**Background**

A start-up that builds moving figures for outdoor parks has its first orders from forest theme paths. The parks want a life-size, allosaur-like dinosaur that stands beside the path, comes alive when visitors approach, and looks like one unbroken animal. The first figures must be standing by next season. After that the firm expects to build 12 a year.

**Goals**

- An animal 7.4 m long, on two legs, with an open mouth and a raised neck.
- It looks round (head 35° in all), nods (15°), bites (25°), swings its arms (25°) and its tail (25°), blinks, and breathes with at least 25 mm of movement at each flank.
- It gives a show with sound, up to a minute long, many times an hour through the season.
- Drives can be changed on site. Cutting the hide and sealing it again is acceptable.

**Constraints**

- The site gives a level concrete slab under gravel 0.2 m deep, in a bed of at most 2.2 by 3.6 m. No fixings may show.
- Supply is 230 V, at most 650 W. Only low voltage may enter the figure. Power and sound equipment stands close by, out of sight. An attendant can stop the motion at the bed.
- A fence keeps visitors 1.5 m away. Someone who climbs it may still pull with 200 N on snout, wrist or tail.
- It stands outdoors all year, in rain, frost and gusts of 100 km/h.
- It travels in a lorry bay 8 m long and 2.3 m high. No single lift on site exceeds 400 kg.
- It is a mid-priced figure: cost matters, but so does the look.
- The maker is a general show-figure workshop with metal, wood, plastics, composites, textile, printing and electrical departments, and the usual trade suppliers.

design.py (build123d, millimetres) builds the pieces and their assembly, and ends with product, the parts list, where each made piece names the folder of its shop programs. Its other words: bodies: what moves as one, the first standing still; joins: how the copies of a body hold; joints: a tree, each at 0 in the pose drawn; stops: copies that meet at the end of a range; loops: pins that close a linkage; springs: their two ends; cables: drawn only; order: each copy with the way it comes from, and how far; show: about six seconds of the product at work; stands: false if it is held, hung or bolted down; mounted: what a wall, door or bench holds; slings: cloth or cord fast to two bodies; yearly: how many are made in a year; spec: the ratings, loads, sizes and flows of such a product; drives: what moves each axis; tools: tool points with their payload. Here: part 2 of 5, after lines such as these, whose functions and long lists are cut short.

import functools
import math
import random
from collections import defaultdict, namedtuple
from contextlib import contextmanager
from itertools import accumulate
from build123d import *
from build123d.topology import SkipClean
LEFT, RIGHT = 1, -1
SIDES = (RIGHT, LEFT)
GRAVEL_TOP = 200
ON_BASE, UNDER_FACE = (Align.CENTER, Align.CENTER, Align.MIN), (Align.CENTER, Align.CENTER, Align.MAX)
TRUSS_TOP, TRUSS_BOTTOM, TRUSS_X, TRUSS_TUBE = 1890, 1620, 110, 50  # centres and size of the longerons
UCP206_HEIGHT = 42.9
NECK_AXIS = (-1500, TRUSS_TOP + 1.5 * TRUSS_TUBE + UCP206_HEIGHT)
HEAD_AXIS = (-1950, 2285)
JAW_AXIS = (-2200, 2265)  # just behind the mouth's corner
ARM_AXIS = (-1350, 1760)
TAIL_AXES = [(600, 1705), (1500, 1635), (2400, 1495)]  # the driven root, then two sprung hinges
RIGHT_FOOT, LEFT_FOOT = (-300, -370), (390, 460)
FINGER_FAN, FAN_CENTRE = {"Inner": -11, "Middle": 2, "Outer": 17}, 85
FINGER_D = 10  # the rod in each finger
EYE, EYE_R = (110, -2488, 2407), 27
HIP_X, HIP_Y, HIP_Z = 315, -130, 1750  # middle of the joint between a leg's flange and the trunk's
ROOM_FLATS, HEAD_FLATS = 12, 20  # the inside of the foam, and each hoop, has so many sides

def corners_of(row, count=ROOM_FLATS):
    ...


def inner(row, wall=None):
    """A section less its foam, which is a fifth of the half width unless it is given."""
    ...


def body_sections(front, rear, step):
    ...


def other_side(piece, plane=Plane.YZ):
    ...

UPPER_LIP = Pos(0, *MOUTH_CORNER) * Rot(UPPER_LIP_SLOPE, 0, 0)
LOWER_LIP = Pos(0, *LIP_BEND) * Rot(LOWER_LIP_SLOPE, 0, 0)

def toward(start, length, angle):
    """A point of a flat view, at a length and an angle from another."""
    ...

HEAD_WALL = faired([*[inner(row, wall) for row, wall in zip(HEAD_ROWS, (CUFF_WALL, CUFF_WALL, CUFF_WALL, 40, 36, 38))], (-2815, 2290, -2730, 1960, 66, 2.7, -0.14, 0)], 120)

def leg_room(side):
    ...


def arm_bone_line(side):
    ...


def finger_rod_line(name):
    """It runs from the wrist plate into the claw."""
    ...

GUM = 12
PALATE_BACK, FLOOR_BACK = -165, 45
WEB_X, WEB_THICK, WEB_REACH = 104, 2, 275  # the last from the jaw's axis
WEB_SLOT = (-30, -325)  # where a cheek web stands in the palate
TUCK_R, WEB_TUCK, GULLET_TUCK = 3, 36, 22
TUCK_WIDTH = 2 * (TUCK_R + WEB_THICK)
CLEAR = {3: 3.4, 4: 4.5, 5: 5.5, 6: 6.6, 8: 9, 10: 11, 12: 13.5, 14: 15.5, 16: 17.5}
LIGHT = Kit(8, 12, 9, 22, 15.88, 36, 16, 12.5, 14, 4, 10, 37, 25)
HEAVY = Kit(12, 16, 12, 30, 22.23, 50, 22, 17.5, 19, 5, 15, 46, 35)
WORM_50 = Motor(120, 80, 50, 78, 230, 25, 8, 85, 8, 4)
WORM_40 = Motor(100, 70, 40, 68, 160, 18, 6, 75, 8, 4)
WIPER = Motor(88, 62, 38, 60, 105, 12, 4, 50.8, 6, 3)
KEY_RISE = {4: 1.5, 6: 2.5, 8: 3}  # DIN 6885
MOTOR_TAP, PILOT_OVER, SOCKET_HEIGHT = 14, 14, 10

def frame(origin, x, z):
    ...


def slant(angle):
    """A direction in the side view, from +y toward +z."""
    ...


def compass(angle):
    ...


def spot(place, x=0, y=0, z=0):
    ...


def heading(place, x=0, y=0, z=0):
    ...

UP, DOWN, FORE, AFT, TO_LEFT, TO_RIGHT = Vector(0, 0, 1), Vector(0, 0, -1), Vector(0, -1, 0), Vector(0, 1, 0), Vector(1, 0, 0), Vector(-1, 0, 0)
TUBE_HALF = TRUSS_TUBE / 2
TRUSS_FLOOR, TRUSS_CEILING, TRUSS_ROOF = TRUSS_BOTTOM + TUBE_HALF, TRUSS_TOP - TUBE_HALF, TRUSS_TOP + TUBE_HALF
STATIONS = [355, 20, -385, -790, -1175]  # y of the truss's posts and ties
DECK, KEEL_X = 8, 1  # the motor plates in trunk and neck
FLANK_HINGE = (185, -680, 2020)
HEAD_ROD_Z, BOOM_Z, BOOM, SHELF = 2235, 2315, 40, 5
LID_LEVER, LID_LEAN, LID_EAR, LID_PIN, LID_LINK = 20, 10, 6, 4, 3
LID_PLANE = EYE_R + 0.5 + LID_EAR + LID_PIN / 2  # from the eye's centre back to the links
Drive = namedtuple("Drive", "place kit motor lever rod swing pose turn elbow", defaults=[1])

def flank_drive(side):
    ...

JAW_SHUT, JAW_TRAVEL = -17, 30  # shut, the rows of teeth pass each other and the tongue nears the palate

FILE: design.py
DRIVES = {
    "Neck": Drive(frame((KEEL_X - HEAVY.face, *NECK_AXIS), DOWN, TO_RIGHT), HEAVY, WORM_50, 180, 560, 10.2, 0, 0, -1),
    "Head": Drive(frame((0, HEAD_AXIS[0], HEAD_ROD_Z), compass(6), DOWN), LIGHT, WIPER, 80, 190, 20.3, 0, 186),
    "Jaw": Drive(frame((-BOOM / 2 - LIGHT.face, *JAW_AXIS), slant(70), TO_RIGHT), LIGHT, WIPER, 85, 131, 15.2, JAW_SHUT + JAW_TRAVEL / 2, 70),
    "Arm": Drive(frame((KEEL_X - LIGHT.face, *ARM_AXIS), DOWN, TO_RIGHT), LIGHT, WIPER, 80, 270, 15.3, 0, 180),
    "Tail": Drive(frame((0, TAIL_AXES[0][0], TRUSS_FLOOR + HEAVY.face), compass(-17), UP), HEAVY, WORM_40, 110, 320, 15.3, 0, -73),
    "Flank": flank_drive(LEFT),
    "Lid": Drive(frame((EYE[0], EYE[1] + LID_PLANE, EYE[2]), UP.rotate(Axis.Y, -LID_LEAN), AFT), None, None, LID_LEVER, 40, 30.7, -30, 0),
}


def throw(drive):
    return round(drive.lever * math.sin(math.radians(drive.swing)), 1)


def crank_centre(drive):
    return Vector(drive.lever * math.cos(math.radians(drive.swing)), -drive.rod)


def linkage(drive):
    """The places of lever, crank and rod; the rod runs along its x from the crank's pin to the lever's."""
    centre, pin = crank_centre(drive), compass(drive.pose) * drive.lever
    span = pin - centre
    opening = math.acos((throw(drive) ** 2 + span.length**2 - drive.rod**2) / (2 * throw(drive) * span.length))
    angle = math.degrees(math.atan2(span.Y, span.X) + drive.elbow * opening)
    crank_pin = centre + compass(angle) * throw(drive)
    return drive.place * Rot(0, 0, drive.pose), drive.place * Pos(centre) * Rot(0, 0, angle), drive.place * frame(crank_pin, pin - crank_pin, UP)


def motor_place(name):
    drive = DRIVES[name]
    return drive.place * Pos(crank_centre(drive)) * Pos(0, 0, -drive.kit.face) * Rot(0, 0, drive.turn)


LID_MOTOR = frame(spot(DRIVES["Lid"].place * Pos(crank_centre(DRIVES["Lid"])), z=16.5), TO_LEFT, FORE)
LID_MOTOR_HOLES = [(x, y) for x in (-25, 8) for y in (-9, 9)]
LID_SHAFT, LID_CRANK = 6, 6

# Housed ball bearings, to the UCP and UCFL tables; height is that of the balls over the seat.
Bearing = namedtuple("Bearing", "bore length width bolts hole foot height hub ring ring_length ring_short")
UCP204 = Bearing(20, 127, 38, 95, 13, 14, 33.3, 31.7, 28.2, 31, 12.7)
UCP206 = Bearing(30, 165, 48, 121, 17, 17, UCP206_HEIGHT, 41.1, 39.7, 38.1, 15.9)
UCFL205 = Bearing(25, 130, 68, 99, 16, 14, 16, 27, 33.7, 34.1, 14.3)
UCFL206 = Bearing(30, 148, 80, 117, 16, 14, 18, 31, 39.7, 38.1, 15.9)

# ---------------------------------------------------------------- turned pieces
SLIP, CROSS_PIN, LEAD_IN = 0.03, 6, 0.5  # shafts are ground bar, h7, so the hubs take the clearance: they are reamed F7 after welding
WELD_PLAY = 0.3  # of a laser-cut hole round what is welded into it
PIN_D, BUSH_D, BUSH_L, BUSH_FLANGE = 16, 22, 13, (28, 3)
ARM_HUB_X, ARM_PIN_X, ARM_LEVER_X = 285, 322, -40
HEAD_SHAFT_Z, HEAD_HUB_Z, TAIL_SHAFT_Z, TAIL_HUB_Z = 2111, 2236, 1602, 1658
Turned = namedtuple("Turned", "d bore length pins", defaults=[()])
TURNED = {
    "Neck shaft": Turned(30, 0, 170, [85]),
    "Neck hub": Turned(55, 30 + SLIP, 68, [34]),
    "Head shaft": Turned(25, 0, 290, [HEAD_HUB_Z + 40 - HEAD_SHAFT_Z]),
    "Head hub": Turned(45, 25 + SLIP, 102, [40]),
    "Tail shaft": Turned(30, 0, 305, [TAIL_HUB_Z + 32 - TAIL_SHAFT_Z]),
    "Tail hub": Turned(55, 30 + SLIP, 100, [32]),
    "Arm shaft": Turned(20, 0, 670, [335 + x for x in (-ARM_PIN_X, ARM_LEVER_X + ARM_PIN_X - ARM_HUB_X, ARM_PIN_X)]),
    "Arm hub": Turned(32, 20 + SLIP, 50, [ARM_PIN_X - ARM_HUB_X]),
    "Knuckle": Turned(32, BUSH_D, 110),
    "Spacer 8": Turned(12, 8.2, LIGHT.spacer),
    "Spacer 12": Turned(16, 12.2, HEAVY.spacer),
}
KNUCKLE = TURNED["Knuckle"]
PIN_LENGTH, PIN_HEAD, PIN_PLAY, PIN_FLOAT, SPLIT_PIN = 144, (22, 4), 0.05, 0.8, 4
SPLIT_PIN_AT = 134 + PIN_FLOAT
PUSH_ROD_D, PUSH_ROD_END, THREAD_RELIEF = 16, 34, (9.4, 4)  # the neck's rod is long and is pushed, so it is thicker than its M12 ends


def cross_hole(d, at, way, depth):
    with Locations(Location(Plane(at, z_dir=way))):
        Cylinder(d / 2, depth, align=ON_BASE, mode=Mode.SUBTRACT)


def turned(name):
    size = TURNED[name]
    with BuildPart() as piece:
        Cylinder(size.d / 2, size.length, align=ON_BASE)
        if size.bore:
            Hole(size.bore / 2)
        if size.length > 10:
            chamfer(piece.edges().filter_by(GeomType.CIRCLE), LEAD_IN)
        for z in size.pins:
            cross_hole(CROSS_PIN, (size.d / 2, 0, z), TO_RIGHT, size.d)
    return piece.part


def stud_length(drive):
    """Each end can be screwed 3 further in, or out, to set the limb."""
    return drive.rod - 2 * (drive.kit.reach - drive.kit.thread + 3)


PUSH_ROD_LENGTH = stud_length(DRIVES["Neck"])


def make_neck_push_rod():
    tip, end, (neck, relief) = HEAVY.d / 2, PUSH_ROD_END, THREAD_RELIEF
    half = [(0, 0), (tip - 2 * LEAD_IN, 0), (tip, 2 * LEAD_IN), (tip, end - relief), (neck / 2, end - relief), (neck / 2, end), (PUSH_ROD_D / 2, end)]
    with BuildPart() as push_rod:
        with BuildSketch(Plane.XZ):
            Polygon(*half, *[(r, PUSH_ROD_LENGTH - z) for r, z in reversed(half)], align=None)
        revolve()
    return push_rod.part


def make_hinge_pin():
    with BuildPart() as pin:
        Cylinder((PIN_D - PIN_PLAY) / 2, PIN_LENGTH, align=UNDER_FACE)
        chamfer(pin.edges().sort_by(Axis.Z)[0], 2 * LEAD_IN)
        Cylinder(PIN_HEAD[0] / 2, PIN_HEAD[1], align=ON_BASE)
        cross_hole(SPLIT_PIN, (PIN_D / 2, 0, -SPLIT_PIN_AT), TO_RIGHT, PIN_D)
    return pin.part


# ---------------------------------------------------------------- bent clevises
# The pin runs along z and the web stands at -y.
Clevis = namedtuple("Clevis", "inside width reach nose holes")
CLEVIS_T, CLEVIS_R, CLEVIS_CORNER = 6, 8, 18
HINGE_CLEVIS = Clevis(KNUCKLE.length + 2 * BUSH_FLANGE[1] + 1, 60, 45, 24, [(0, PIN_D + 0.3)])
HEAD_CLEVIS = Clevis(200, 80, 88, UCFL205.length / 2, [(0, 40), (-UCFL205.bolts / 2, CLEAR[14]), (UCFL205.bolts / 2, CLEAR[14])])
HEAD_FORK = Pos(0, HEAD_AXIS[0], 2256) * Rot(0, 0, 180)
JAW_HINGE = frame((0, *JAW_AXIS), DOWN, TO_LEFT)
TAIL_HINGES = [Pos(0, *axis) for axis in TAIL_AXES[1:]]
TAIL_PLAY = 12  # each way, at the sprung hinges
TAIL_PAD = (124, 100, 15)  # it backs the web of a tail clevis, and the stop meets its wings
TAIL_STOP_Z, TAIL_STOP_T, TAIL_TOE = -42, 10, (46, 60)
HEAD_RIB = (30, 80, 10)  # depth behind the head's clevis, height over its middle, thickness
NECK_CORE_DROP = 50


def clevis(size):
    with BuildPart() as fork:
        with BuildSketch(Plane.YZ):
            RectangleRounded(2 * (size.reach + CLEVIS_T), size.inside + 2 * CLEVIS_T, CLEVIS_R + CLEVIS_T)
            RectangleRounded(2 * size.reach, size.inside, CLEVIS_R, mode=Mode.SUBTRACT)
        extrude(amount=size.width / 2, both=True)
        split(bisect_by=Plane.XZ.offset(-size.nose))
        fillet(fork.edges().filter_by(Axis.Z).group_by(Axis.Y)[-1], CLEVIS_CORNER)
        for y, d in size.holes:
            with Locations((0, y)):
                Hole(d / 2)
    return fork.part


def make_hinge_clevis():
    return clevis(HINGE_CLEVIS)


def make_head_clevis():
    return clevis(HEAD_CLEVIS)


# ---------------------------------------------------------------- sawn members but for the bed's boards
def round_bar(d):
    return {"type": "round", "d": d}


def box_section(w, h, wall):
    return {"type": "box", "w": w, "h": h, "wall": wall, "r": 1.5 * wall}


ROD_D, HOOP_D, BOW_D = 8, 10, 14  # each bears a push of 200 N at 0.6 of its yield
CHANNEL = {"type": "channel", "w": 100, "h": 50, "wall": 6}
COLUMN, TRUSS, BRACE = box_section(100, 100, 5), box_section(TRUSS_TUBE, TRUSS_TUBE, 3), box_section(30, 30, 2)
SLEEVE, SLEEVE_HOLE = {"type": "tube", "d": 21.3, "wall": 3.2}, 21.5
BOARD, CORNER_POST = {"type": "rect", "w": 25, "h": GRAVEL_TOP}, {"type": "rect", "w": 60, "h": 60}
BED_WIDTH, BED_LENGTH, BED_Y = 1750, 3180, -120
BED_SCREW_Z, CLEAT_Z, WOOD_PILOT = [(55, 155), (40, 140)], 85, 3.5  # the screws at a board's start and end pass each other in the corner post
BOARD_PLUG = (12, 8)  # diameter and depth of the plug that hides each of these screws
BASE_LENGTH, RAIL_X, ANCHOR_Y = 3000, 700, (-1400, -500, 500, 1400)
FLANGE, FLANGE_T, TAPPED_FLANGE_T, FOOT_PLATE, FOOT_SPAN = 220, 15, 20, (260, 340), 240
FLANGE_BOLTS = [(x, y) for x in (-80, 0, 80) for y in (-85, 85)]
CABLE_WAY, CONDUIT_Z = 40, 50
FEET = {RIGHT: RIGHT_FOOT, LEFT: LEFT_FOOT}
SOLE_Z = CHANNEL["w"] + TAPPED_FLANGE_T + FLANGE_T
LEG_BENDS = {RIGHT: [(-279, -310, 720), (-385, -480, 1300)], LEFT: [(386, 450, 660), (385, 10, 1120)]}  # ankle and knee
NECK_BEAM_X, BRACE_RUN = TRUSS_X - TRUSS_TUBE, 230
SHOULDER_BEAM_Z = ARM_AXIS[1] + UCP204.height + TUBE_HALF
HANDED = {RIGHT: "Right", LEFT: "Left"}

# A member lies along its z; each end has a mitre and a bevel, and each hole is (diameter, mouth, direction, depth).
Sawn = namedtuple("Sawn", "section length holes start end", defaults=[(), (0, 0), (0, 0)])
PLACE = {}


SUNK = {CLEAR[5]: 10.4, SLEEVE_HOLE: 25.5}  # for a wood screw's head, and for a weld that is dressed flush


def sleeve_holes(middle, bearing):
    return [(SLEEVE_HOLE, (0, face * TUBE_HALF, middle + side * bearing.bolts / 2), (0, -face, 0), TRUSS["wall"]) for face in (1, -1) for side in SIDES]


def board(length, inset, *more):
    """Its first four holes take the plugs, and a screw goes in at the bottom of each."""
    at = lambda along, z, sunk=0: (BOARD["w"] / 2 - sunk, z - BOARD["h"] / 2, along)
    mouths = [(along, z) for along, heights in zip((inset, length - inset), BED_SCREW_Z) for z in heights]
    plugs = [(BOARD_PLUG[0], at(*mouth), BOARD_PLUG[1]) for mouth in mouths]
    screws = [(CLEAR[5], at(*mouth, BOARD_PLUG[1]), BOARD["w"]) for mouth in mouths]
    others = [(d, at(along, z), depth) for d, along, z, depth in more]
    return Sawn(BOARD, length, [(d, mouth, (-1, 0, 0), depth) for d, mouth, depth in (*plugs, *screws, *others)])


def station_pilots(along):
    return [(WOOD_PILOT, along + x, STATION_Z, 20) for x, _ in STATION_SCREWS]


END_BOARD, CONDUIT_AT, POST_INSET = BED_WIDTH - 2 * BOARD["w"], LEFT_FOOT[1] - BED_Y, BOARD["w"] + CORNER_POST["w"] / 2
STATION, STATION_SCREWS, STATION_Z, STOP_AT, SENSOR_AT = (68, 68, 52), [(-43, 0), (43, 0)], 120, 1620, 175
SAWN = {
    "Base rail": Sawn(CHANNEL, BASE_LENGTH, [(25, (0, 0, BASE_LENGTH / 2 + CONDUIT_AT), (0, 1, 0), CHANNEL["wall"])]),
    "Base cross member": Sawn(CHANNEL, 2 * RAIL_X),
    "Longeron": Sawn(TRUSS, STATIONS[0] - STATIONS[-1] + TRUSS_TUBE),
    "Post": Sawn(TRUSS, TRUSS_CEILING - TRUSS_FLOOR),
    "Tie": Sawn(TRUSS, 2 * TRUSS_X - TRUSS_TUBE),
    "Hip beam": Sawn(COLUMN, 2 * HIP_X + 100, [(CABLE_WAY, (0, -50, 2 * HIP_X + 50), (0, 1, 0), COLUMN["wall"]), (CABLE_WAY, (-50, 0, HIP_X + 50), (1, 0, 0), COLUMN["wall"])]),
    "Neck beam": Sawn(TRUSS, STATIONS[3] + TUBE_HALF - NECK_AXIS[0] + 85, sleeve_holes(85, UCP206)),
    "Shoulder beam": Sawn(TRUSS, STATIONS[4] - TUBE_HALF - ARM_AXIS[0] + 65, sleeve_holes(65, UCP204)),
    "Crush sleeve": Sawn(SLEEVE, TRUSS_TUBE),
    "Neck catch": Sawn(round_bar(20), 2 * NECK_BEAM_X - TRUSS_TUBE),  # takes the neck's levers if the rod should fail
    "Left board": board(BED_LENGTH, POST_INSET, *station_pilots(STOP_AT), (25, BED_LENGTH / 2 - CONDUIT_AT, CONDUIT_Z, BOARD["w"])),
    "Front board": board(END_BOARD, CORNER_POST["w"] / 2, *station_pilots(SENSOR_AT)),
    "Right board": board(BED_LENGTH, POST_INSET),
    "Rear board": board(END_BOARD, CORNER_POST["w"] / 2),
    "Corner post": Sawn(CORNER_POST, GRAVEL_TOP - 10, [(WOOD_PILOT, (x * CORNER_POST["w"] / 2, y * CORNER_POST["h"] / 2, z), (-x, -y, 0), 22 if z == CLEAT_Z else 32 + BOARD_PLUG[1]) for (x, y), heights in zip(((1, 0), (0, 1), (-1, 0), (0, -1)), (*BED_SCREW_Z, [CLEAT_Z], [CLEAT_Z])) for z in heights]),
    "Cage rod": Sawn(round_bar(ROD_D), 450),
    "Rump cage rod": Sawn(round_bar(ROD_D), 385),
    "Long cage rod": Sawn(round_bar(12), 880),
    "Short cage rod": Sawn(round_bar(ROD_D), 190),
    "Eye bar": Sawn(round_bar(8), 2 * (EYE[0] - 8)),
}


def member(name, section, a, b, start=None, end=None, x=TO_LEFT, hub=0):
    """Lists a member from a to b, its ends cut to the planes with those normals, or its start coped to a hub (diameter, axis) that stands at a."""
    a, way = Vector(a), (Vector(b) - Vector(a)).normalized()
    plane, holes = Plane(a, x - way * x.dot(way), way), []
    local = lambda v: Vector(v.dot(plane.x_dir), v.dot(plane.y_dir), v.dot(way))
    if hub:
        back = round(math.sqrt(hub[0] ** 2 - section["w"] ** 2) / 2 + 2)
        plane, holes = plane.offset(back), [(hub[0], tuple(Vector(0, 0, -back) - local(hub[1]) * 40), tuple(local(hub[1])), 80)]
    cuts = [tuple(round(-math.degrees(math.atan(part / n.Z)), 1) for part in (n.X, n.Y)) for n in (local(start or way), local(end or way))]
    SAWN[name] = Sawn(section, round((Vector(b) - plane.origin).length - 0.1, 1), holes, *cuts)
    PLACE[name] = Location(plane.offset(0.04))
    return plane.x_dir


def leg_line(side):
    return [Vector(*FEET[side], SOLE_Z), *map(Vector, LEG_BENDS[side]), Vector(side * HIP_X, HIP_Y, HIP_Z - TAPPED_FLANGE_T)]


def list_leg(side):
    line, x = leg_line(side), TO_LEFT
    ways = [(b - a).normalized() for a, b in zip(line, line[1:])]
    mitres = [UP, *[(a + b).normalized() for a, b in zip(ways, ways[1:])], UP]
    for k, bone in enumerate(("foot", "shin", "thigh")):
        x = member(f"{HANDED[side]} {bone} column", COLUMN, line[k], line[k + 1], mitres[k], mitres[k + 1], x)
        x = x - mitres[k + 1] * (2 * x.dot(mitres[k + 1]))


def web_of(place, size, z=0, pad=0):
    return spot(place, 0, -size.reach - CLEVIS_T - pad, z)


list_leg(RIGHT)
list_leg(LEFT)
member("Brace", BRACE, (0, BRACE_RUN / 2, TRUSS_FLOOR), (0, -BRACE_RUN / 2, TRUSS_CEILING), UP, UP)
member("Neck core", TRUSS, (0, *NECK_AXIS), web_of(HEAD_FORK, HEAD_CLEVIS, -NECK_CORE_DROP), end=AFT, hub=(TURNED["Neck hub"].d, TO_LEFT))
member("Skull boom", box_section(BOOM, BOOM, 2), (0, HEAD_AXIS[0], BOOM_Z), (0, -2700, BOOM_Z), hub=(TURNED["Head hub"].d, UP))
JAW_HANGER = web_of(JAW_HINGE, HINGE_CLEVIS, pad=BRACE["h"] / 2)
member("Jaw hanger", BRACE, JAW_HANGER + DOWN * (HINGE_CLEVIS.width / 2), (0, JAW_HANGER.Y, BOOM_Z - BOOM / 2))
member("Tail root core", TRUSS, (0, TAIL_AXES[0][0], TAIL_HUB_Z + 72), web_of(TAIL_HINGES[0], HINGE_CLEVIS, pad=TAIL_PAD[2]), end=AFT, hub=(TURNED["Tail hub"].d, UP))
member("Tail middle core", box_section(30, 50, 2.5), spot(TAIL_HINGES[0]), web_of(TAIL_HINGES[1], HINGE_CLEVIS, pad=TAIL_PAD[2]), end=AFT, hub=(KNUCKLE.d, UP))


def end_plane(z, cut):
    return Plane((0, 0, z), z_dir=(*(-math.tan(math.radians(angle)) for angle in cut), 1))


def sawn(name):
    size = SAWN[name]
    kind, w, h, wall = (size.section.get(key) for key in ("type", "w", "h", "wall"))
    with BuildPart() as piece:
        with BuildSketch(Plane.XY.offset(-100)):
            if kind == "box":
                RectangleRounded(w, h, size.section["r"])
                RectangleRounded(w - 2 * wall, h - 2 * wall, size.section["r"] - wall, mode=Mode.SUBTRACT)
            elif kind == "channel":
                Rectangle(w, h, align=(Align.CENTER, Align.MIN))
                with Locations((0, wall)):
                    Rectangle(w - 2 * wall, h, align=(Align.CENTER, Align.MIN), mode=Mode.SUBTRACT)
            elif kind == "rect":
                Rectangle(w, h)
            else:
                Circle(size.section["d"] / 2)
                if wall:
                    Circle(size.section["d"] / 2 - wall, mode=Mode.SUBTRACT)
        extrude(amount=size.length + 200)
        split(bisect_by=end_plane(0, size.start))
        split(bisect_by=end_plane(size.length, size.end), keep=Keep.BOTTOM)
        for d, at, way, depth in size.holes:
            cross_hole(d, at, way, depth)
            if d in SUNK:
                with Locations(Location(Plane(at, z_dir=way))):
                    Cone(SUNK[d] / 2, 0, SUNK[d] / 2, align=ON_BASE, mode=Mode.SUBTRACT)
        if name in TAPPED:
            tap(name)
    return piece.part


# ---------------------------------------------------------------- bent rods and tubes
BITE = 2  # the cage presses so far into the foam
Bent = namedtuple("Bent", "d wall radius corners holes", defaults=[()])
BENT, HOOPS = {}, {}


def rod(name, d, corners, wall=0):
    start = Vector(corners[0])
    BENT[name], PLACE[name] = Bent(d, wall, 2 * d, [Vector(*(round(v, 1) for v in Vector(p) - start)) for p in corners]), Pos(start)


def limb_tube(name, size, hub, axis, centre, *corners):
    """A bent tube whose start is coped to a hub of that diameter."""
    start = centre + (Vector(corners[0]) - centre).normalized() * round(math.sqrt(hub**2 - size[0] ** 2) / 2 + 2)
    rod(name, size[0], [start, *corners], size[1])
    BENT[name] = BENT[name]._replace(holes=[(hub, tuple(centre - start - axis * 20), tuple(axis), 40)])


def cage_line(sections, y, inset, count=ROOM_FLATS):
    """The corners of the foam's left inner wall at y, from back to belly, drawn in by inset."""
    rings, line = [corners_of(row, count) for row in sections], []
    for k in range(count // 2):
        a, b = next((a[k], b[k]) for a, b in zip(rings, rings[1:]) if a[k].Y >= y > b[k].Y)
        line.append(a + (b - a) * ((y - a.Y) / (b.Y - a.Y)))
    middle = Vector(0, y, (line[0].Z + line[-1].Z) / 2)
    return [Vector(*(round(v) for v in p + (middle - p).normalized() * inset)) for p in line]


def both_halves(left):
    return [*left, *[Vector(-p.X, p.Y, p.Z) for p in reversed(left)]]


BODY_WALL = [inner(row) for row in body_sections(-2200, 4150, 130)]


def hoop(name, y, d, x, z, hanging=True):
    """A hoop whose two ends turn in to the frame at (x, z), from the back if it hangs, else from the belly."""
    line = cage_line(BODY_WALL, y, d / 2 - BITE)
    first, *rest = line if hanging else line[::-1]
    left = [Vector(x, y, first.Z), *rest]
    HOOPS[name] = both_halves(left if hanging else left[::-1])
    rod(name, d, both_halves([Vector(x, y, z), *left]))


def cross_bar(ring, z, lap=1):
    """A straight rod from side to side of a hoop, lapped on its rear or front, which ties both sides to the frame."""
    d, line = BENT[ring].d, HOOPS[ring]
    a, b = next((a, b) for a, b in zip(line, line[1:]) if a.Z >= z > b.Z)
    half, name = round(a.X + (b.X - a.X) * (z - a.Z) / (b.Z - a.Z)) + 1, ring.replace("hoop", "cross bar")
    SAWN[name], PLACE[name] = Sawn(round_bar(d), 2 * half), frame((-half, a.Y + lap * d, z), AFT, TO_LEFT)


def core_hoop(name, core, y, d, hanging=True):
    """Its ends lie along the core's sides, and its cross bar under the core."""
    section, way, start = SAWN[core].section, heading(PLACE[core], z=1), spot(PLACE[core])
    level = lambda at: start.Z + way.Z / way.Y * (at - start.Y)
    hoop(name, y, d, (section["w"] + d) / 2, round(level(y)) + (-20 if hanging else 10), hanging)
    cross_bar(name, level(y + d) - (section["h"] + d) / 2 / abs(way.Y))


ARM_TUBE, TAIL_TUBE, WRIST_PLATE = (25, 2.5), (30, 3), (56, 8)
TRUNK_HOOPS = {"Rump": (0, 60), "Hip": (1, 70), "Belly": (2, 75), "Chest": (4, NECK_BEAM_X)}  # station, and x of its feet
for name, (station, x) in TRUNK_HOOPS.items():
    hoop(f"{name} hoop", STATIONS[station], HOOP_D, x, TRUSS_ROOF + TRUSS_TUBE * (name == "Chest"))
    cross_bar(f"{name} hoop", TRUSS_BOTTOM - TUBE_HALF - HOOP_D / 2, -1 if name == "Chest" else 1)
core_hoop("Lower neck hoop", "Neck core", -1755, HOOP_D, hanging=False)
hoop("Upper neck hoop", web_of(HEAD_FORK, HEAD_CLEVIS).Y - HOOP_D / 2, HOOP_D, (HEAD_CLEVIS.width + HOOP_D) / 2, 2205, hanging=False)
cross_bar("Upper neck hoop", spot(HEAD_FORK).Z + HEAD_RIB[1] + HOOP_D / 2)
core_hoop("First tail hoop", "Tail root core", 900, ROD_D)
core_hoop("Second tail hoop", "Tail root core", 1320, ROD_D)
core_hoop("Third tail hoop", "Tail middle core", 1780, ROD_D)
core_hoop("Fourth tail hoop", "Tail middle core", 2200, ROD_D)
TAIL_TIP_LINE = [spot(TAIL_HINGES[1], y=85), Vector(0, 3880, 915)]
TAIL_FORMERS, FORMER_T = {"Large tail former": 2590, "Small tail former": 2980}, 3
limb_tube("Tail tip core", TAIL_TUBE, KNUCKLE.d, UP, spot(TAIL_HINGES[1]), *TAIL_TIP_LINE)


def list_arm(side):
    limb_tube(f"{HANDED[side]} arm bone", ARM_TUBE, TURNED["Arm hub"].d, TO_LEFT, *arm_bone_line(side))


def arch(name, y):
    """A rod over the skull, from one side of the boom to the other."""
    line = [p for p in cage_line(HEAD_WALL, y, HOOP_D / 2 - BITE, HEAD_FLATS)[::-1] if p.Z > BOOM_Z + 30]
    rod(name, HOOP_D, both_halves([Vector(BOOM / 2, y, BOOM_Z), Vector(line[0].X + 10, y, BOOM_Z), *line]))


def wall_at(y, z, inset):
    """The point of the trunk's left inner wall at (y, z)."""
    line = cage_line(BODY_WALL, y, inset)
    a, b = next((a, b) for a, b in zip(line, line[1:]) if a.Z >= z > b.Z)
    return Vector(round(a.X + (b.X - a.X) * (z - a.Z) / (b.Z - a.Z)), y, z)


def flank_loop(name, d, way, corners):
    """A loop of the flank's grid, whose ends stand on a rib."""
    y = FLANK_HINGE[1] + way * KNUCKLE.length / 2
    first, last = (wall_at(y, z, 14) for z in (1960, 1790))
    rod(name, d, [first, first + AFT * (20 * way), *[wall_at(*corner, d / 2 - BITE) for corner in corners], last + AFT * (20 * way), last])
    BENT[name.replace("Left", "Right")] = BENT[name]._replace(corners=[Vector(-p.X, p.Y, p.Z) for p in BENT[name].corners])
    PLACE[name.replace("Left", "Right")] = Pos(-first.X, first.Y, first.Z)


def leg_hoop(side, bone, z):
    """It keeps the foam sleeve off the column, and its ends lie along the column's left face."""
    row = min(leg_room(side), key=lambda section: abs(section[1] - z))
    ring, column = corners_of(inner(row, HOOP_D / 2 - BITE)), PLACE[f"{HANDED[side]} {bone} column"]
    along = (row[1] - spot(column, COLUMN["w"] / 2).Z) / heading(column, z=1).Z
    ends = [[spot(column, COLUMN["w"] / 2 + HOOP_D / 2, y, along) for y in (k * 12, k * 52)] for k in (1, -1)]
    rod(f"{HANDED[side]} {bone} hoop", HOOP_D, [*ends[0], *ring[0::-1], *ring[:4:-1], *ends[1][::-1]])


LEG_HOOPS = {"shin": 960, "thigh": 1400}
for leg in SIDES:
    for level in LEG_HOOPS.items():
        leg_hoop(leg, *level)
list_arm(RIGHT)
list_arm(LEFT)
arch("Crown arch", -2230)
arch("Snout arch", -2570)
flank_loop("Left flank grid", BOW_D, -1, [(-830, 2000), (-1050, 1980), (-1100, 1820), (-1030, 1690), (-850, 1680)])
flank_loop("Left rear flank grid", HOOP_D, 1, [(-530, 1985), (-550, 1860)])
SNOUT_BOW = [spot(UPPER_LIP, x, y, HOOP_D / 2 - 1) for x, y in ((120, -260), (96, -440), (60, -600), (22, -630))]
rod("Snout bow", HOOP_D, both_halves([Vector(BOOM / 2, -2380, BOOM_Z), Vector(70, -2380, BOOM_Z), *SNOUT_BOW]))
STRUT_FOOT, STRUT_HEAD = Vector(0, SNOUT_BOW[-1].Y, SNOUT_BOW[-1].Z), Vector(0, -2675, BOOM_Z - BOOM / 2)
member("Snout strut", round_bar(BOW_D), STRUT_FOOT + (STRUT_HEAD - STRUT_FOOT).normalized() * (HOOP_D / 2), STRUT_HEAD, end=UP)
JAW_BOW_DIVE = [(20, KNUCKLE.d / 2, 76), (20, 80, 76), (62, 265, 57)]  # under the gullet: x, and length and slant from the axis
rod("Jaw bow", BOW_D, both_halves([*[Vector(x, *JAW_AXIS) - slant(angle) * out for x, out, angle in JAW_BOW_DIVE], *[spot(LOWER_LIP, x, y, 1 - BOW_D / 2) for x, y in ((70, -80), (52, -250), (20, -290))]]))
for name, fan in FINGER_FAN.items():
    rod(f"{name} finger rod", FINGER_D, [(p.X, 0, (p.Z - FAN_CENTRE) / math.cos(math.radians(fan))) for p in finger_rod_line(name)])


def bent(name):
    size = BENT[name]
    with BuildPart() as piece:
        with BuildLine():
            FilletPolyline(*size.corners, radius=size.radius)
        with BuildSketch(Plane(size.corners[0], z_dir=size.corners[1])):
            Circle(size.d / 2)
            if size.wall:
                Circle(size.d / 2 - size.wall, mode=Mode.SUBTRACT)
        sweep()
        for hole in size.holes:
            cross_hole(*hole)
    return piece.part


# ---------------------------------------------------------------- laser-cut plates
def outline(*corners):
    """A sketch's outline from corners (x, y) or (x, y, radius)."""
    Polygon(*[corner[:2] for corner in corners], align=None)
    for x, y, *radius in corners:
        if radius:
            fillet(vertices().sort_by_distance((x, y))[0], radius[0])


def symmetric(*right):
    outline(*right, *[(-x, *rest) for x, *rest in reversed(right)])


def holes(d, *centres):
    with Locations(*centres):
        Circle(d / 2, mode=Mode.SUBTRACT)


def seen_from(plate, place, x=0, y=0):
    point = spot(PLACE[plate].inverse() * place, x, y)
    return (point.X, point.Y)


def motor_holes(motor):
    return [toward((0, 0), motor.circle / 2, 45 + 360 * k / motor.holes) for k in range(motor.holes)]


def motor_seat(plate, name):
    motor = DRIVES[name].motor
    holes(motor.shaft + PILOT_OVER + 0.4, seen_from(plate, motor_place(name)))
    holes(CLEAR[motor.screw], *[seen_from(plate, motor_place(name), *hole) for hole in motor_holes(motor)])


NECK_SPRING_ARM, NECK_SPRING_Y = 115, (NECK_AXIS[0] + 40, -1120)
TAIL_SPRING_X, TAIL_SPRING_Y, YOKE_Z, HOOK_HOLE, HOOK_INSET = 55, (-75, 20), 40, 7, 9
ANCHOR_LUG, ANCHOR_OUT = (80, 70, 10), 38
KEEL, KEEL_LUG = (STATIONS[3] - STATIONS[4] - TRUSS_TUBE - 4, TRUSS_TOP - TRUSS_BOTTOM + 40), (40, 32, 18)  # the lug's width, length and hole
KEEL_SCREWS = [(i * (KEEL[0] / 2 + 2 - KEEL_LUG[2]), j * (TRUSS_TOP - TRUSS_BOTTOM) / 2) for i in SIDES for j in SIDES]
CABLE_EYE, GROMMET_HOLE = (40, 50, 6), 25  # its width, the hole's reach from the welded edge, its thickness
SPRING_ANCHOR_T, SPRING_ANCHOR_WAY = 10, 90
JUNCTION, JUNCTION_SCREWS = (150, 60, 35), [(-62, -20), (62, -20)]
PLACE.update({
    "Keel plate": frame((KEEL_X - DECK, (STATIONS[3] + STATIONS[4]) / 2, (TRUSS_TOP + TRUSS_BOTTOM) / 2), AFT, TO_LEFT),
    "Tail deck": Pos(0, TAIL_AXES[0][0], TRUSS_FLOOR),
    "Tail top plate": Pos(0, TAIL_AXES[0][0], TRUSS_CEILING - DECK),
    "Flank motor plate": frame((0, spot(motor_place("Flank")).Y, TRUSS_FLOOR), TO_LEFT, FORE),
    "Head motor plate": Pos(0, web_of(HEAD_FORK, HEAD_CLEVIS).Y, HEAD_ROD_Z + LIGHT.face - DECK),
    "Jaw motor plate": frame((-BOOM / 2 - SHELF, spot(motor_place("Jaw")).Y, BOOM_Z), AFT, TO_LEFT),
    "Lid motor plate": frame((0, spot(LID_MOTOR).Y, BOOM_Z + BOOM / 2), TO_LEFT, FORE),
    "Eye post": frame((-SHELF / 2, *EYE[1:]), AFT, TO_LEFT),
    "Spring anchor": frame((0, NECK_SPRING_Y[1], TRUSS_ROOF + TRUSS_TUBE), TO_RIGHT, AFT),
    "Junction plate": Pos(0, -300, TRUSS_FLOOR),
})
NECK_LEVER_X = HEAVY.face - KEEL_X - HEAVY.width / 2 - HEAVY.spacer - HEAVY.plate / 2
CRANK_WALL = 10
LID_PINS = [(-LID_LEVER * math.sin(math.radians(LID_LEAN + 30)), LID_LEVER * math.cos(math.radians(LID_LEAN + 30))), (LID_LEVER * math.sin(math.radians(30 - LID_LEAN)), -LID_LEVER * math.cos(math.radians(30 - LID_LEAN)))]  # (x, z) on the open left lid

# Tapped holes of made pieces: (thread, mouth, direction, depth).
TAPPED = {
    "Foot plate": [(16, (x, y, TAPPED_FLANGE_T), DOWN, TAPPED_FLANGE_T) for x, y in FLANGE_BOLTS],
    "Thigh flange": [(16, (x, y, TAPPED_FLANGE_T), DOWN, TAPPED_FLANGE_T) for x, y in FLANGE_BOLTS],
    "Keel plate": [(8, (x, y, DECK), DOWN, DECK) for x, y in KEEL_SCREWS],
    "Junction plate": [(5, (x, y, SHELF), DOWN, SHELF) for x, y in JUNCTION_SCREWS],
    "Lid crank": [(3, (throw(DRIVES["Lid"]), 0, LID_CRANK), DOWN, LID_CRANK), (3, (-7.5, 0, LID_CRANK / 2), TO_LEFT, 5)],
}
for name, drive in list(DRIVES.items())[:-1]:
    kit = drive.kit
    TAPPED[f"{name} crank"] = [(kit.d, (throw(drive), 0, kit.plate), DOWN, kit.plate), (5, (-drive.motor.shaft / 2 - CRANK_WALL, 0, kit.plate / 2), TO_LEFT, CRANK_WALL + 1)]
    for lever in ("Front flank rib", "Rear flank rib") if name == "Flank" else (f"{name} lever",):
        TAPPED[lever] = [(kit.d, (drive.lever, 0, kit.plate), DOWN, kit.plate)]


def tap(name):
    for hole in TAPPED[name]:
        cross_hole(*hole)


def make_anchor_lug():
    with BuildPart() as lug:
        with BuildSketch():
            symmetric((ANCHOR_LUG[0] / 2, 0), (ANCHOR_LUG[0] / 2, ANCHOR_LUG[1], 15))
            holes(CLEAR[16], (0, ANCHOR_OUT))
        extrude(amount=ANCHOR_LUG[2])
    return lug.part


CLEAT, CLEAT_HOLE = (150, 30, 5), BED_WIDTH / 2 - POST_INSET - RAIL_X - 65


def make_bed_cleat():
    with BuildPart() as cleat:
        with BuildSketch():
            RectangleRounded(*CLEAT[:2], 4)
        extrude(amount=CLEAT[2])
        with Locations((CLEAT_HOLE, 0, CLEAT[2])):
            CounterSinkHole(CLEAR[5] / 2, 5.2, counter_sink_angle=90)
    return cleat.part


def make_foot_plate():
    with BuildPart() as plate:
        with BuildSketch():
            RectangleRounded(*FOOT_PLATE, 10)
            holes(CABLE_WAY, (0, 0))
        extrude(amount=TAPPED_FLANGE_T)
        tap("Foot plate")
    return plate.part


def make_flange():
    with BuildPart() as plate:
        with BuildSketch():
            RectangleRounded(FLANGE, FLANGE, 28)
            holes(CABLE_WAY, (0, 0))
            holes(CLEAR[16], *FLANGE_BOLTS)
        extrude(amount=FLANGE_T)
    return plate.part


def make_thigh_flange():
    with BuildPart() as plate:
        with BuildSketch():
            RectangleRounded(FLANGE, FLANGE, 28)
            holes(CABLE_WAY, (0, 0))
        extrude(amount=TAPPED_FLANGE_T)
        tap("Thigh flange")
    return plate.part


def make_keel_plate():
    with BuildPart() as plate:
        with BuildSketch():
            RectangleRounded(*KEEL, 5)
            motor_seat("Keel plate", "Neck")
            motor_seat("Keel plate", "Arm")
        extrude(amount=DECK)
        tap("Keel plate")
    return plate.part


def make_keel_lug():
    with BuildPart() as lug:
        with BuildSketch():
            symmetric((KEEL_LUG[0] / 2, 0), (KEEL_LUG[0] / 2, KEEL_LUG[1], 10))
            holes(CLEAR[8], (0, KEEL_LUG[2]))
        extrude(amount=DECK)
    return lug.part


def make_wrist_plate():
    seats = [(FAN_CENTRE - WRIST_PLATE[1]) * math.tan(math.radians(fan)) for fan in FINGER_FAN.values()]
    with BuildPart() as plate:
        with BuildSketch():
            Circle(WRIST_PLATE[0] / 2)
            holes(FINGER_D + 2 * WELD_PLAY, (0, round(seats[1] + WELD_PLAY / 2, 1)))
            for side, y in zip(SIDES, seats[::2]):
                SlotCenterPoint((0, side * WRIST_PLATE[0] / 2), (0, round(y, 1)), FINGER_D + WELD_PLAY, mode=Mode.SUBTRACT)
        extrude(amount=WRIST_PLATE[1])
    return plate.part


def tail_bearing_outline(station):
    front = station - 15 - TAIL_AXES[0][0]
    symmetric((75, front, 3), (75, -160, 100), (40, 80, 25))
    holes(UCFL206.bore + 15, (0, 0))
    holes(CLEAR[14], *[(0, side * UCFL206.bolts / 2) for side in SIDES])


def make_tail_deck():
    with BuildPart() as plate:
        with BuildSketch():
            tail_bearing_outline(STATIONS[1])
            motor_seat("Tail deck", "Tail")
        extrude(amount=DECK)
    return plate.part


def make_tail_top_plate():
    with BuildPart() as plate:
        with BuildSketch():
            tail_bearing_outline(STATIONS[0])
        extrude(amount=DECK)
    return plate.part


def make_flank_motor_plate():
    with BuildPart() as plate:
        with BuildSketch():
            symmetric((TRUSS_X + 18, 0), (TRUSS_X + 18, 25, 5), (45, 92, 15))
            motor_seat("Flank motor plate", "Flank")
        extrude(amount=DECK)
    return plate.part


def make_head_motor_plate():
    with BuildPart() as plate:
        with BuildSketch():
            outline((-35, 0), (35, 0), (96, 65, 20), (96, 145, 25), (10, 145, 25))
            Rectangle(HEAD_RIB[2] + WELD_PLAY, 2 * HEAD_RIB[0] + WELD_PLAY, mode=Mode.SUBTRACT)
            motor_seat("Head motor plate", "Head")
            with Locations(seen_from("Head motor plate", motor_place("Head"))):
                Rectangle(18, 60, align=(Align.CENTER, Align.MIN), mode=Mode.SUBTRACT)  # the motor slides out under the hoop
        extrude(amount=DECK)
    return plate.part


def make_jaw_motor_plate():
    with BuildPart() as plate:
        with BuildSketch():
            symmetric((55, -12, 3), (40, 122, 25))
            motor_seat("Jaw motor plate", "Jaw")
        extrude(amount=SHELF)
    return plate.part


def make_lid_motor_plate():
    with BuildPart() as plate:
        with BuildSketch():
            outline((-16, 0), (16, 0), (83, 62, 5), (83, 98, 5), (25, 98, 10))
            holes(11, seen_from("Lid motor plate", LID_MOTOR))
            holes(CLEAR[3], *[seen_from("Lid motor plate", LID_MOTOR, *hole) for hole in LID_MOTOR_HOLES])
        extrude(amount=LID_LINK)
    return plate.part


def make_eye_post():
    with BuildPart() as post:
        with BuildSketch():
            symmetric((20, BOOM_Z + BOOM / 2 - EYE[2]), (11, 11, 8))
            holes(SAWN["Eye bar"].section["d"] + WELD_PLAY, (0, 0))
        extrude(amount=SHELF)
    return post.part


def make_spring_anchor():
    high = UCP206.height + NECK_SPRING_ARM
    with BuildPart() as plate:
        with BuildSketch():
            symmetric((NECK_BEAM_X + 20, 0), (50, high + 20, 12))
            holes(12, *[(side * NECK_LEVER_X + 12 * k, high) for side in SIDES for k in SIDES])
            holes(GROMMET_HOLE, (0, SPRING_ANCHOR_WAY))
        extrude(amount=SPRING_ANCHOR_T)
    return plate.part


def make_cable_eye():
    width, reach, thickness = CABLE_EYE
    with BuildPart() as lug:
        with BuildSketch():
            symmetric((width / 4, 0), (width / 2, reach - width / 4, 20), (width / 2, reach + width / 2, 18))
            holes(GROMMET_HOLE, (0, reach))
        extrude(amount=thickness)
    return lug.part


def make_head_rib():
    """It stands on the neck's core, and keeps the clevis's web from bending under the head."""
    depth, top, thickness = HEAD_RIB
    way = heading(PLACE["Neck core"], z=1)
    foot = round(TUBE_HALF / abs(way.Y) - NECK_CORE_DROP + 0.06, 1)
    with BuildPart() as rib:
        with BuildSketch():
            outline((0, foot), (depth, foot + depth * way.Z / way.Y), (depth, top - 35, 20), (12, top), (0, top))
        extrude(amount=thickness)
    return rib.part


def make_junction_plate():
    with BuildPart() as plate:
        with BuildSketch():
            RectangleRounded(2 * TRUSS_X, 70, 3)
        extrude(amount=SHELF)
        tap("Junction plate")
    return plate.part


def make_flank_lug():
    x, z = TRUSS_X - FLANK_HINGE[0], TRUSS_ROOF - FLANK_HINGE[2]
    with BuildPart() as lug:
        with BuildSketch():
            outline((x - 20, z), (x + 20, z), (30, 6, 16), (-8, 30, 16), (x - 20, z + 25, 20))
            holes(PIN_D + 0.3, (0, 0))
        extrude(amount=CLEVIS_T)
    return lug.part

def flank_rib(name, side):
    """The rib that a side's rod drives; the other flank has it turned over."""
    y = FLANK_HINGE[1] - side * (KNUCKLE.length - LIGHT.plate) / 2
    flat = lambda p: tuple(round(v) for v in spot(linkage(flank_drive(side))[0].inverse(), side * p.X, p.Y, p.Z))[:2]
    knee = cage_line(BODY_WALL, y, 0)[2].Z
    outer, inner_edge = ([flat(wall_at(y, z, inset)) for z in heights] for inset, heights in ((-BITE, (2030, knee, 1735)), (30, (1765, knee, 1990))))
    pin = DRIVES["Flank"].lever
    with BuildPart() as rib:
        with BuildSketch():
            outline((-32, -26, 20), *[(*p, 10) for p in outer], (pin + 24, -8, 12), (pin - 6, -24, 12), *[(*p, 10) for p in inner_edge], (26, -26, 20))
            holes(KNUCKLE.d + WELD_PLAY, (0, 0))
        extrude(amount=LIGHT.plate)
        tap(name)
    return rib.part


def make_front_flank_rib():
    return flank_rib("Front flank rib", LEFT)


def make_rear_flank_rib():
    return flank_rib("Rear flank rib", RIGHT)


def make_tail_yoke():
    edge, ring = TAIL_SPRING_Y[1], KNUCKLE.d / 2 + 10
    with BuildPart() as yoke:
        with BuildSketch():
            symmetric((ring, -ring, 20), (ring + 12, edge, 5), (TAIL_SPRING_X + 12, edge, 3), (TAIL_SPRING_X + 12, edge + 20, 8))
            holes(KNUCKLE.d + WELD_PLAY, (0, 0))
            holes(HOOK_HOLE, *[(side * TAIL_SPRING_X, edge + HOOK_INSET) for side in SIDES])
        extrude(amount=SHELF)
    return yoke.part


def make_tail_pad():
    width, height, thickness = TAIL_PAD
    with BuildPart() as pad:
        with BuildSketch():
            symmetric((width / 2, -height / 2, 6), (width / 2, 0, 10), (HINGE_CLEVIS.width / 2, 30, 10), (HINGE_CLEVIS.width / 2, height / 2))
        extrude(amount=thickness)
    return pad.part


def make_tail_stop():
    """Its two flat toes meet the pad's wings at the ends of the hinge's play."""
    heel, toe = (tuple(Vector(x, -HINGE_CLEVIS.reach - CLEVIS_T).rotate(Axis.Z, TAIL_PLAY))[:2] for x in TAIL_TOE)
    with BuildPart() as stop:
        with BuildSketch():
            symmetric((44, -28, 8), heel, toe, (toe[0] - 6, -5, 15), (16, 30, 15))
            holes(KNUCKLE.d + WELD_PLAY, (0, 0))
        extrude(amount=TAIL_STOP_T)
    return stop.part


def make_tail_gusset():
    """One above and one below tie the last length of tube to its knuckle."""
    root, edge = KNUCKLE.d / 2, TAIL_TUBE[0] / 2
    with BuildPart() as gusset:
        with BuildSketch():
            outline((root, edge), (root + 48, edge), (root + 48, edge + 5), (root + 6, edge + 16), (root, edge + 16))
        extrude(amount=DECK)
    return gusset.part


def make_tail_spring_bar():
    back, edge = -HINGE_CLEVIS.reach - CLEVIS_T - TAIL_PAD[2], TAIL_SPRING_Y[0]
    with BuildPart() as bar:
        with BuildSketch():
            symmetric((TAIL_SPRING_X + 12, edge - 20, 8), (TAIL_SPRING_X + 12, edge, 3), (26, edge, 5), (26, back))
            holes(HOOK_HOLE, *[(side * TAIL_SPRING_X, edge - HOOK_INSET) for side in SIDES])
        extrude(amount=SHELF)
    return bar.part


def former_place(name):
    (a, b), y = TAIL_TIP_LINE, TAIL_FORMERS[name]
    return frame(a + (b - a) * ((y - a.Y) / (b.Y - a.Y)) + AFT * (FORMER_T / 2), TO_LEFT, FORE)


def tail_former(name):
    """Where the tail is too thin for a hoop, a plate on the slanting tube takes its place."""
    way, level = (TAIL_TIP_LINE[1] - TAIL_TIP_LINE[0]).normalized(), round(spot(former_place(name)).Z)
    with BuildPart() as plate:
        with BuildSketch():
            symmetric(*[(p.X, p.Z - level, 20) for p in reversed(cage_line(BODY_WALL, TAIL_FORMERS[name], -BITE))])
            SlotOverall(round((TAIL_TUBE[0] - FORMER_T * way.Z) / way.Y + WELD_PLAY, 1), TAIL_TUBE[0] + WELD_PLAY, rotation=90, mode=Mode.SUBTRACT)
        extrude(amount=FORMER_T)
    return plate.part


def make_large_tail_former():
    return tail_former("Large tail former")


def make_small_tail_former():
    return tail_former("Small tail former")


def make_neck_lever():
    """The rod takes its lower arm and a balance spring its upper."""
    low, high, back = DRIVES["Neck"].lever + 20, -NECK_SPRING_ARM - 18, NECK_AXIS[0] - NECK_SPRING_Y[0]
    with BuildPart() as lever:
        with BuildSketch():
            outline((low, -18, 16), (low, 18, 16), (20, 15), (0, -6), (high, -6, 8), (high, back, 2), (-80, back, 40), (0, -58, 60))
            holes(TURNED["Neck hub"].d + WELD_PLAY, (0, 0))
            holes(12, (-NECK_SPRING_ARM, back + 15))
        extrude(amount=HEAVY.plate)
        tap("Neck lever")
    return lever.part


def pear(big, small, length):
    """Two circles and their tangents."""
    lean = math.degrees(math.acos((big - small) / length))
    a, b, c, d = toward((0, 0), big, lean), toward((0, 0), big, -lean), toward((length, 0), small, -lean), toward((length, 0), small, lean)
    make_face([Edge.make_three_point_arc(a, (-big, 0), b), Edge.make_line(b, c), Edge.make_three_point_arc(c, (length + small, 0), d), Edge.make_line(d, a)])


def lever(name, hub):
    drive, bore = DRIVES[name], TURNED[hub].d
    with BuildPart() as arm:
        with BuildSketch():
            pear(bore / 2 + drive.kit.plate - 2, 1.5 * drive.kit.d, drive.lever)
            holes(bore + WELD_PLAY, (0, 0))
        extrude(amount=drive.kit.plate)
        tap(f"{name} lever")
    return arm.part


def make_head_lever():
    return lever("Head", "Head hub")


def make_jaw_lever():
    return lever("Jaw", "Knuckle")


def make_arm_lever():
    return lever("Arm", "Arm hub")


def make_tail_lever():
    return lever("Tail", "Tail hub")


def keyway_depth(motor):
    return motor.shaft / 2 + KEY_RISE[motor.key] + 0.3


def crank(name):
    drive = DRIVES[name]
    with BuildPart() as arm:
        with BuildSketch():
            pear(drive.motor.shaft / 2 + CRANK_WALL, 1.5 * drive.kit.d, throw(drive))
            holes(drive.motor.shaft, (0, 0))
            Rectangle(drive.motor.key, keyway_depth(drive.motor), align=(Align.CENTER, Align.MIN), mode=Mode.SUBTRACT)
        extrude(amount=drive.kit.plate)
        tap(f"{name} crank")
    return arm.part


def make_lid_crank():
    with BuildPart() as arm:
        with BuildSketch():
            pear(7.5, 4.5, throw(DRIVES["Lid"]))
            holes(LID_SHAFT, (0, 0))
        extrude(amount=LID_CRANK)
        tap("Lid crank")
    return arm.part


def lid_pin(side, k):
    x, z = LID_PINS[k]
    return Vector(side * (EYE[0] + x), EYE[1] + LID_PLANE, EYE[2] + z)


def link(length):
    with BuildPart() as strip:
        with BuildSketch():
            with Locations((length / 2, 0)):
                SlotCenterToCenter(length, 9)
            holes(LID_PIN + 0.25, (0, 0), (length, 0))
        extrude(amount=LID_LINK)
    return strip.part


def make_lid_drive_link():
    return link(DRIVES["Lid"].rod)


def make_lid_tie_link():
    """It crosses from the left lid's lower pin to the right one's upper, so that both shut together."""
    return link((lid_pin(LEFT, 1) - lid_pin(RIGHT, 0)).length)


@functools.cache
def make_left_eyelid():
    inside, hollow, outside = EYE_R + 0.5, EYE_R + 0.9, EYE_R + 2.9
    with BuildPart() as lid:
        with BuildSketch(Plane.XY.rotated((0, -38, 0))):
            Circle(outside)
            Circle(hollow, mode=Mode.SUBTRACT)
            split(bisect_by=Plane.YZ.offset(3))
        revolve(axis=Axis((0, 0, 0), FORE), revolution_arc=80)
        with BuildSketch(Plane.XZ.offset(inside - 0.2)):
            Circle(6)
        extrude(amount=3)
        with BuildSketch(Plane.XZ.offset(-inside)):
            Circle(7)
            for x, z in LID_PINS:
                SlotCenterPoint((x / 2, z / 2), (x, z), 9)
        extrude(amount=-LID_EAR)
        cross_hole(LID_PIN + 0.4, (0, -40, 0), AFT, 80)
        for x, z in LID_PINS:
            cross_hole(4, (x, inside, z), AFT, LID_EAR)  # for an M3 heat-set insert
    return lid.part


def make_right_eyelid():
    return other_side(make_left_eyelid())


def make_eye():
    with BuildPart() as eye:
        Sphere(EYE_R, rotation=(90, 0, 90))
        cross_hole(LID_PIN + 0.3, (0, -40, 0), AFT, 80)
        cross_hole(SAWN["Eye bar"].section["d"] + 0.3, (-8, 0, 0), TO_RIGHT, EYE_R)
    return eye.part


def tucked(corners, leg, side=LEFT):
    """Cloth in the xy plane, whose first and last corner lie on the x axis: there it turns back on itself."""
    start, end = sorted((corners[0][0], corners[-1][0]))
    with BuildPart() as cloth:
        with BuildSketch():
            outline(*corners)
        extrude(amount=WEB_THICK, dir=UP)
        with BuildSketch(Plane.YZ.offset(start)):
            with Locations((0, WEB_THICK / 2 + side * (TUCK_R + WEB_THICK / 2))):
                Circle(TUCK_R + WEB_THICK)
                Circle(TUCK_R, mode=Mode.SUBTRACT)
            split(bisect_by=Plane.YZ)
            with Locations((0, side * (TUCK_WIDTH - WEB_THICK))):
                Rectangle(leg, WEB_THICK, align=(Align.MAX, Align.MIN))
        extrude(amount=end - start)
    return cloth.part


def web_place(side):
    """The tuck hangs inside the cheek, along its lip."""
    return frame((side * (WEB_X + WEB_THICK / 2) - WEB_THICK / 2, *toward(JAW_AXIS, -WEB_REACH, 42)), slant(222), TO_LEFT)


def web_outline():
    flat = lambda point: tuple(round(v, 1) for v in spot(web_place(LEFT).inverse(), *point))[:2]
    front, length = WEB_SLOT[1], WEB_REACH + 35
    return [(0, 0), (0, -WEB_TUCK), (*flat((0, -2392, 2196)), 40), flat(spot(UPPER_LIP, 0, front + 1, -GUM)), flat(spot(UPPER_LIP, 0, front + 1)), flat(spot(UPPER_LIP)), (-length, -WEB_TUCK), (-length, 0)]


def make_left_cheek_web():
    return tucked(web_outline(), WEB_TUCK, LEFT)


def make_right_cheek_web():
    return tucked(web_outline(), WEB_TUCK, RIGHT)


GULLET_LENGTH, GULLET_SLANT = 172, 63
GULLET_PLACE = Pos(spot(LOWER_LIP, 0, FLOOR_BACK - 1, GUM / 2)) * Rot(GULLET_SLANT, 0, 0) * Pos(0, GULLET_LENGTH)
GULLET_OUTLINE = [(side * (WEB_X - 1), y) for side, y in ((RIGHT, 0), (RIGHT, -GULLET_LENGTH), (LEFT, -GULLET_LENGTH), (LEFT, 0))]


def make_gullet():
    return tucked(GULLET_OUTLINE, GULLET_TUCK)


# Extension springs: wire, outside, coils, free and fitted length; each hook reaches so far into the plate that it hangs in
# The neck's two take 94 N m of its weight. The tail's give each hinge 100 N m a radian, so that it sways short of its stops.
NECK_HOOK, TAIL_HOOK = 14.05, 7.75
SPRINGS = {"Neck spring": (4.5, 32, 48, 270, NECK_SPRING_Y[1] - NECK_SPRING_Y[0] + 2 * NECK_HOOK), "Tail spring": (3.5, 21, 17, 96, TAIL_SPRING_Y[1] - TAIL_SPRING_Y[0] + 2 * TAIL_HOOK)}


def spring(name):
    wire, outside, _, _, fitted = SPRINGS[name]
    mean = (outside - wire) / 2
    with BuildPart() as coil:
        with Locations((0, 0, fitted / 2)):
            Cylinder(outside / 2, fitted - 3 * mean)
        Hole(outside / 2 - wire)
        with Locations((0, 0, mean), (0, 0, fitted - mean)):
            Torus(mean, wire / 2, rotation=(90, 0, 0))
        Box(2 * outside, 2 * outside, fitted, align=ON_BASE, mode=Mode.INTERSECT)
    return coil.part


def make_base_rail():
    return sawn("Base rail")


def make_base_cross_member():
    return sawn("Base cross member")


def make_longeron():
    return sawn("Longeron")


def make_post():
    return sawn("Post")


def make_tie():
    return sawn("Tie")


def make_hip_beam():
    return sawn("Hip beam")


def make_neck_beam():
    return sawn("Neck beam")


def make_shoulder_beam():
    return sawn("Shoulder beam")


def make_crush_sleeve():
    return sawn("Crush sleeve")


def make_neck_catch():
    return sawn("Neck catch")


def make_left_board():
    return sawn("Left board")


def make_front_board():
    return sawn("Front board")


def make_right_board():
    return sawn("Right board")


def make_rear_board():
    return sawn("Rear board")


def make_corner_post():
    return sawn("Corner post")


def make_cage_rod():
    return sawn("Cage rod")


def make_rump_cage_rod():
    return sawn("Rump cage rod")


def make_long_cage_rod():
    return sawn("Long cage rod")


def make_short_cage_rod():
    return sawn("Short cage rod")


def make_eye_bar():
    return sawn("Eye bar")


def make_right_foot_column():
    return sawn("Right foot column")


def make_right_shin_column():
    return sawn("Right shin column")


def make_right_thigh_column():
    return sawn("Right thigh column")


def make_left_foot_column():
    return sawn("Left foot column")


def make_left_shin_column():
    return sawn("Left shin column")


def make_left_thigh_column():
    return sawn("Left thigh column")


def make_brace():
    return sawn("Brace")


def make_neck_core():
    return sawn("Neck core")


def make_skull_boom():
    return sawn("Skull boom")


def make_jaw_hanger():
    return sawn("Jaw hanger")


def make_tail_root_core():
    return sawn("Tail root core")


def make_tail_middle_core():
    return sawn("Tail middle core")


def make_rump_cross_bar():
    return sawn("Rump cross bar")


def make_hip_cross_bar():
    return sawn("Hip cross bar")


def make_belly_cross_bar():
    return sawn("Belly cross bar")


def make_chest_cross_bar():
    return sawn("Chest cross bar")


def make_lower_neck_cross_bar():
    return sawn("Lower neck cross bar")


def make_upper_neck_cross_bar():
    return sawn("Upper neck cross bar")


def make_first_tail_cross_bar():
    return sawn("First tail cross bar")


def make_second_tail_cross_bar():
    return sawn("Second tail cross bar")


def make_third_tail_cross_bar():
    return sawn("Third tail cross bar")


def make_fourth_tail_cross_bar():
    return sawn("Fourth tail cross bar")


def make_snout_strut():
    return sawn("Snout strut")


def make_rock_sleeve():
    return sawn("Rock sleeve")


def make_skid():
    return sawn("Skid")


def make_rump_hoop():
    return bent("Rump hoop")


def make_hip_hoop():
    return bent("Hip hoop")


def make_belly_hoop():
    return bent("Belly hoop")


def make_chest_hoop():
    return bent("Chest hoop")


def make_lower_neck_hoop():
    return bent("Lower neck hoop")


def make_upper_neck_hoop():
    return bent("Upper neck hoop")


def make_first_tail_hoop():
    return bent("First tail hoop")


def make_second_tail_hoop():
    return bent("Second tail hoop")


def make_third_tail_hoop():
    return bent("Third tail hoop")


def make_fourth_tail_hoop():
    return bent("Fourth tail hoop")


def make_tail_tip_core():
    return bent("Tail tip core")


def make_right_shin_hoop():
    return bent("Right shin hoop")


def make_right_thigh_hoop():
    return bent("Right thigh hoop")


def make_left_shin_hoop():
    return bent("Left shin hoop")


def make_left_thigh_hoop():
    return bent("Left thigh hoop")


def make_right_arm_bone():
    return bent("Right arm bone")


def make_left_arm_bone():
    return bent("Left arm bone")


def make_crown_arch():
    return bent("Crown arch")


def make_snout_arch():
    return bent("Snout arch")


def make_left_flank_grid():
    return bent("Left flank grid")


def make_right_flank_grid():
    return bent("Right flank grid")


def make_left_rear_flank_grid():
    return bent("Left rear flank grid")


def make_right_rear_flank_grid():
    return bent("Right rear flank grid")


def make_snout_bow():
    return bent("Snout bow")


def make_jaw_bow():
    return bent("Jaw bow")


def make_inner_finger_rod():
    return bent("Inner finger rod")


def make_middle_finger_rod():
    return bent("Middle finger rod")


def make_outer_finger_rod():
    return bent("Outer finger rod")


def make_neck_shaft():
    return turned("Neck shaft")


def make_neck_hub():
    return turned("Neck hub")


def make_head_shaft():
    return turned("Head shaft")


def make_head_hub():
    return turned("Head hub")


def make_tail_shaft():
    return turned("Tail shaft")


def make_tail_hub():
    return turned("Tail hub")


def make_arm_shaft():
    return turned("Arm shaft")


def make_arm_hub():
    return turned("Arm hub")


def make_knuckle():
    return turned("Knuckle")


def make_spacer_8():
    return turned("Spacer 8")


def make_spacer_12():
    return turned("Spacer 12")


def make_neck_spring():
    return spring("Neck spring")


def make_tail_spring():
    return spring("Tail spring")


def make_neck_crank():
    return crank("Neck")


def make_head_crank():
    return crank("Head")


def make_jaw_crank():
    return crank("Jaw")


def make_arm_crank():
    return crank("Arm")


def make_tail_crank():
    return crank("Tail")


def make_flank_crank():
    return crank("Flank")


# ---------------------------------------------------------------- rock, gravel and control box
STAND_T = 3  # the plate under rock and control box
ROCK = Pos(1330, 480, STAND_T) * Rot(0, 0, -38)
# The corners of its facets, ring by ring from the foot to the top.
ROCK_FOOT = [(-400, 20), (-372, -130), (-300, -245), (-190, -305), (20, -345), (190, -335), (310, -250), (400, -130), (385, 60), (330, 260), (150, 370), (-60, 365), (-250, 325), (-370, 170)]
ROCK_RINGS = [
    [(x, y, -30) for x, y in ROCK_FOOT],
    [(-372, 20, 190), (-325, -112, 170), (-275, -215, 160), (-150, -280, 165), (50, -298, 200), (195, -275, 190), (285, -205, 200), (360, -115, 170), (350, 55, 200), (295, 230, 180), (135, 325, 210), (-55, 330, 180), (-220, 280, 210), (-335, 150, 180)],
    [(-325, 15, 370), (-300, -100, 290), (-225, -190, 335), (-75, -205, 295), (80, -228, 325), (235, -215, 290), (275, -150, 360), (318, -80, 385), (300, 50, 370), (245, 190, 350), (115, 280, 380), (-45, 275, 350), (-185, 240, 390), (-285, 125, 340)],
    [(-225, 10, 480), (-240, -70, 405), (-170, -135, 390), (-85, -150, 450), (40, -165, 455), (110, -130, 405), (200, -95, 410), (235, -40, 420), (190, 40, 460), (150, 125, 480), (75, 190, 470), (-35, 190, 490), (-130, 165, 480), (-205, 85, 470)],
    [(x / 4 + 15, y / 5 + 50, 535) for x, y in ROCK_FOOT],
]
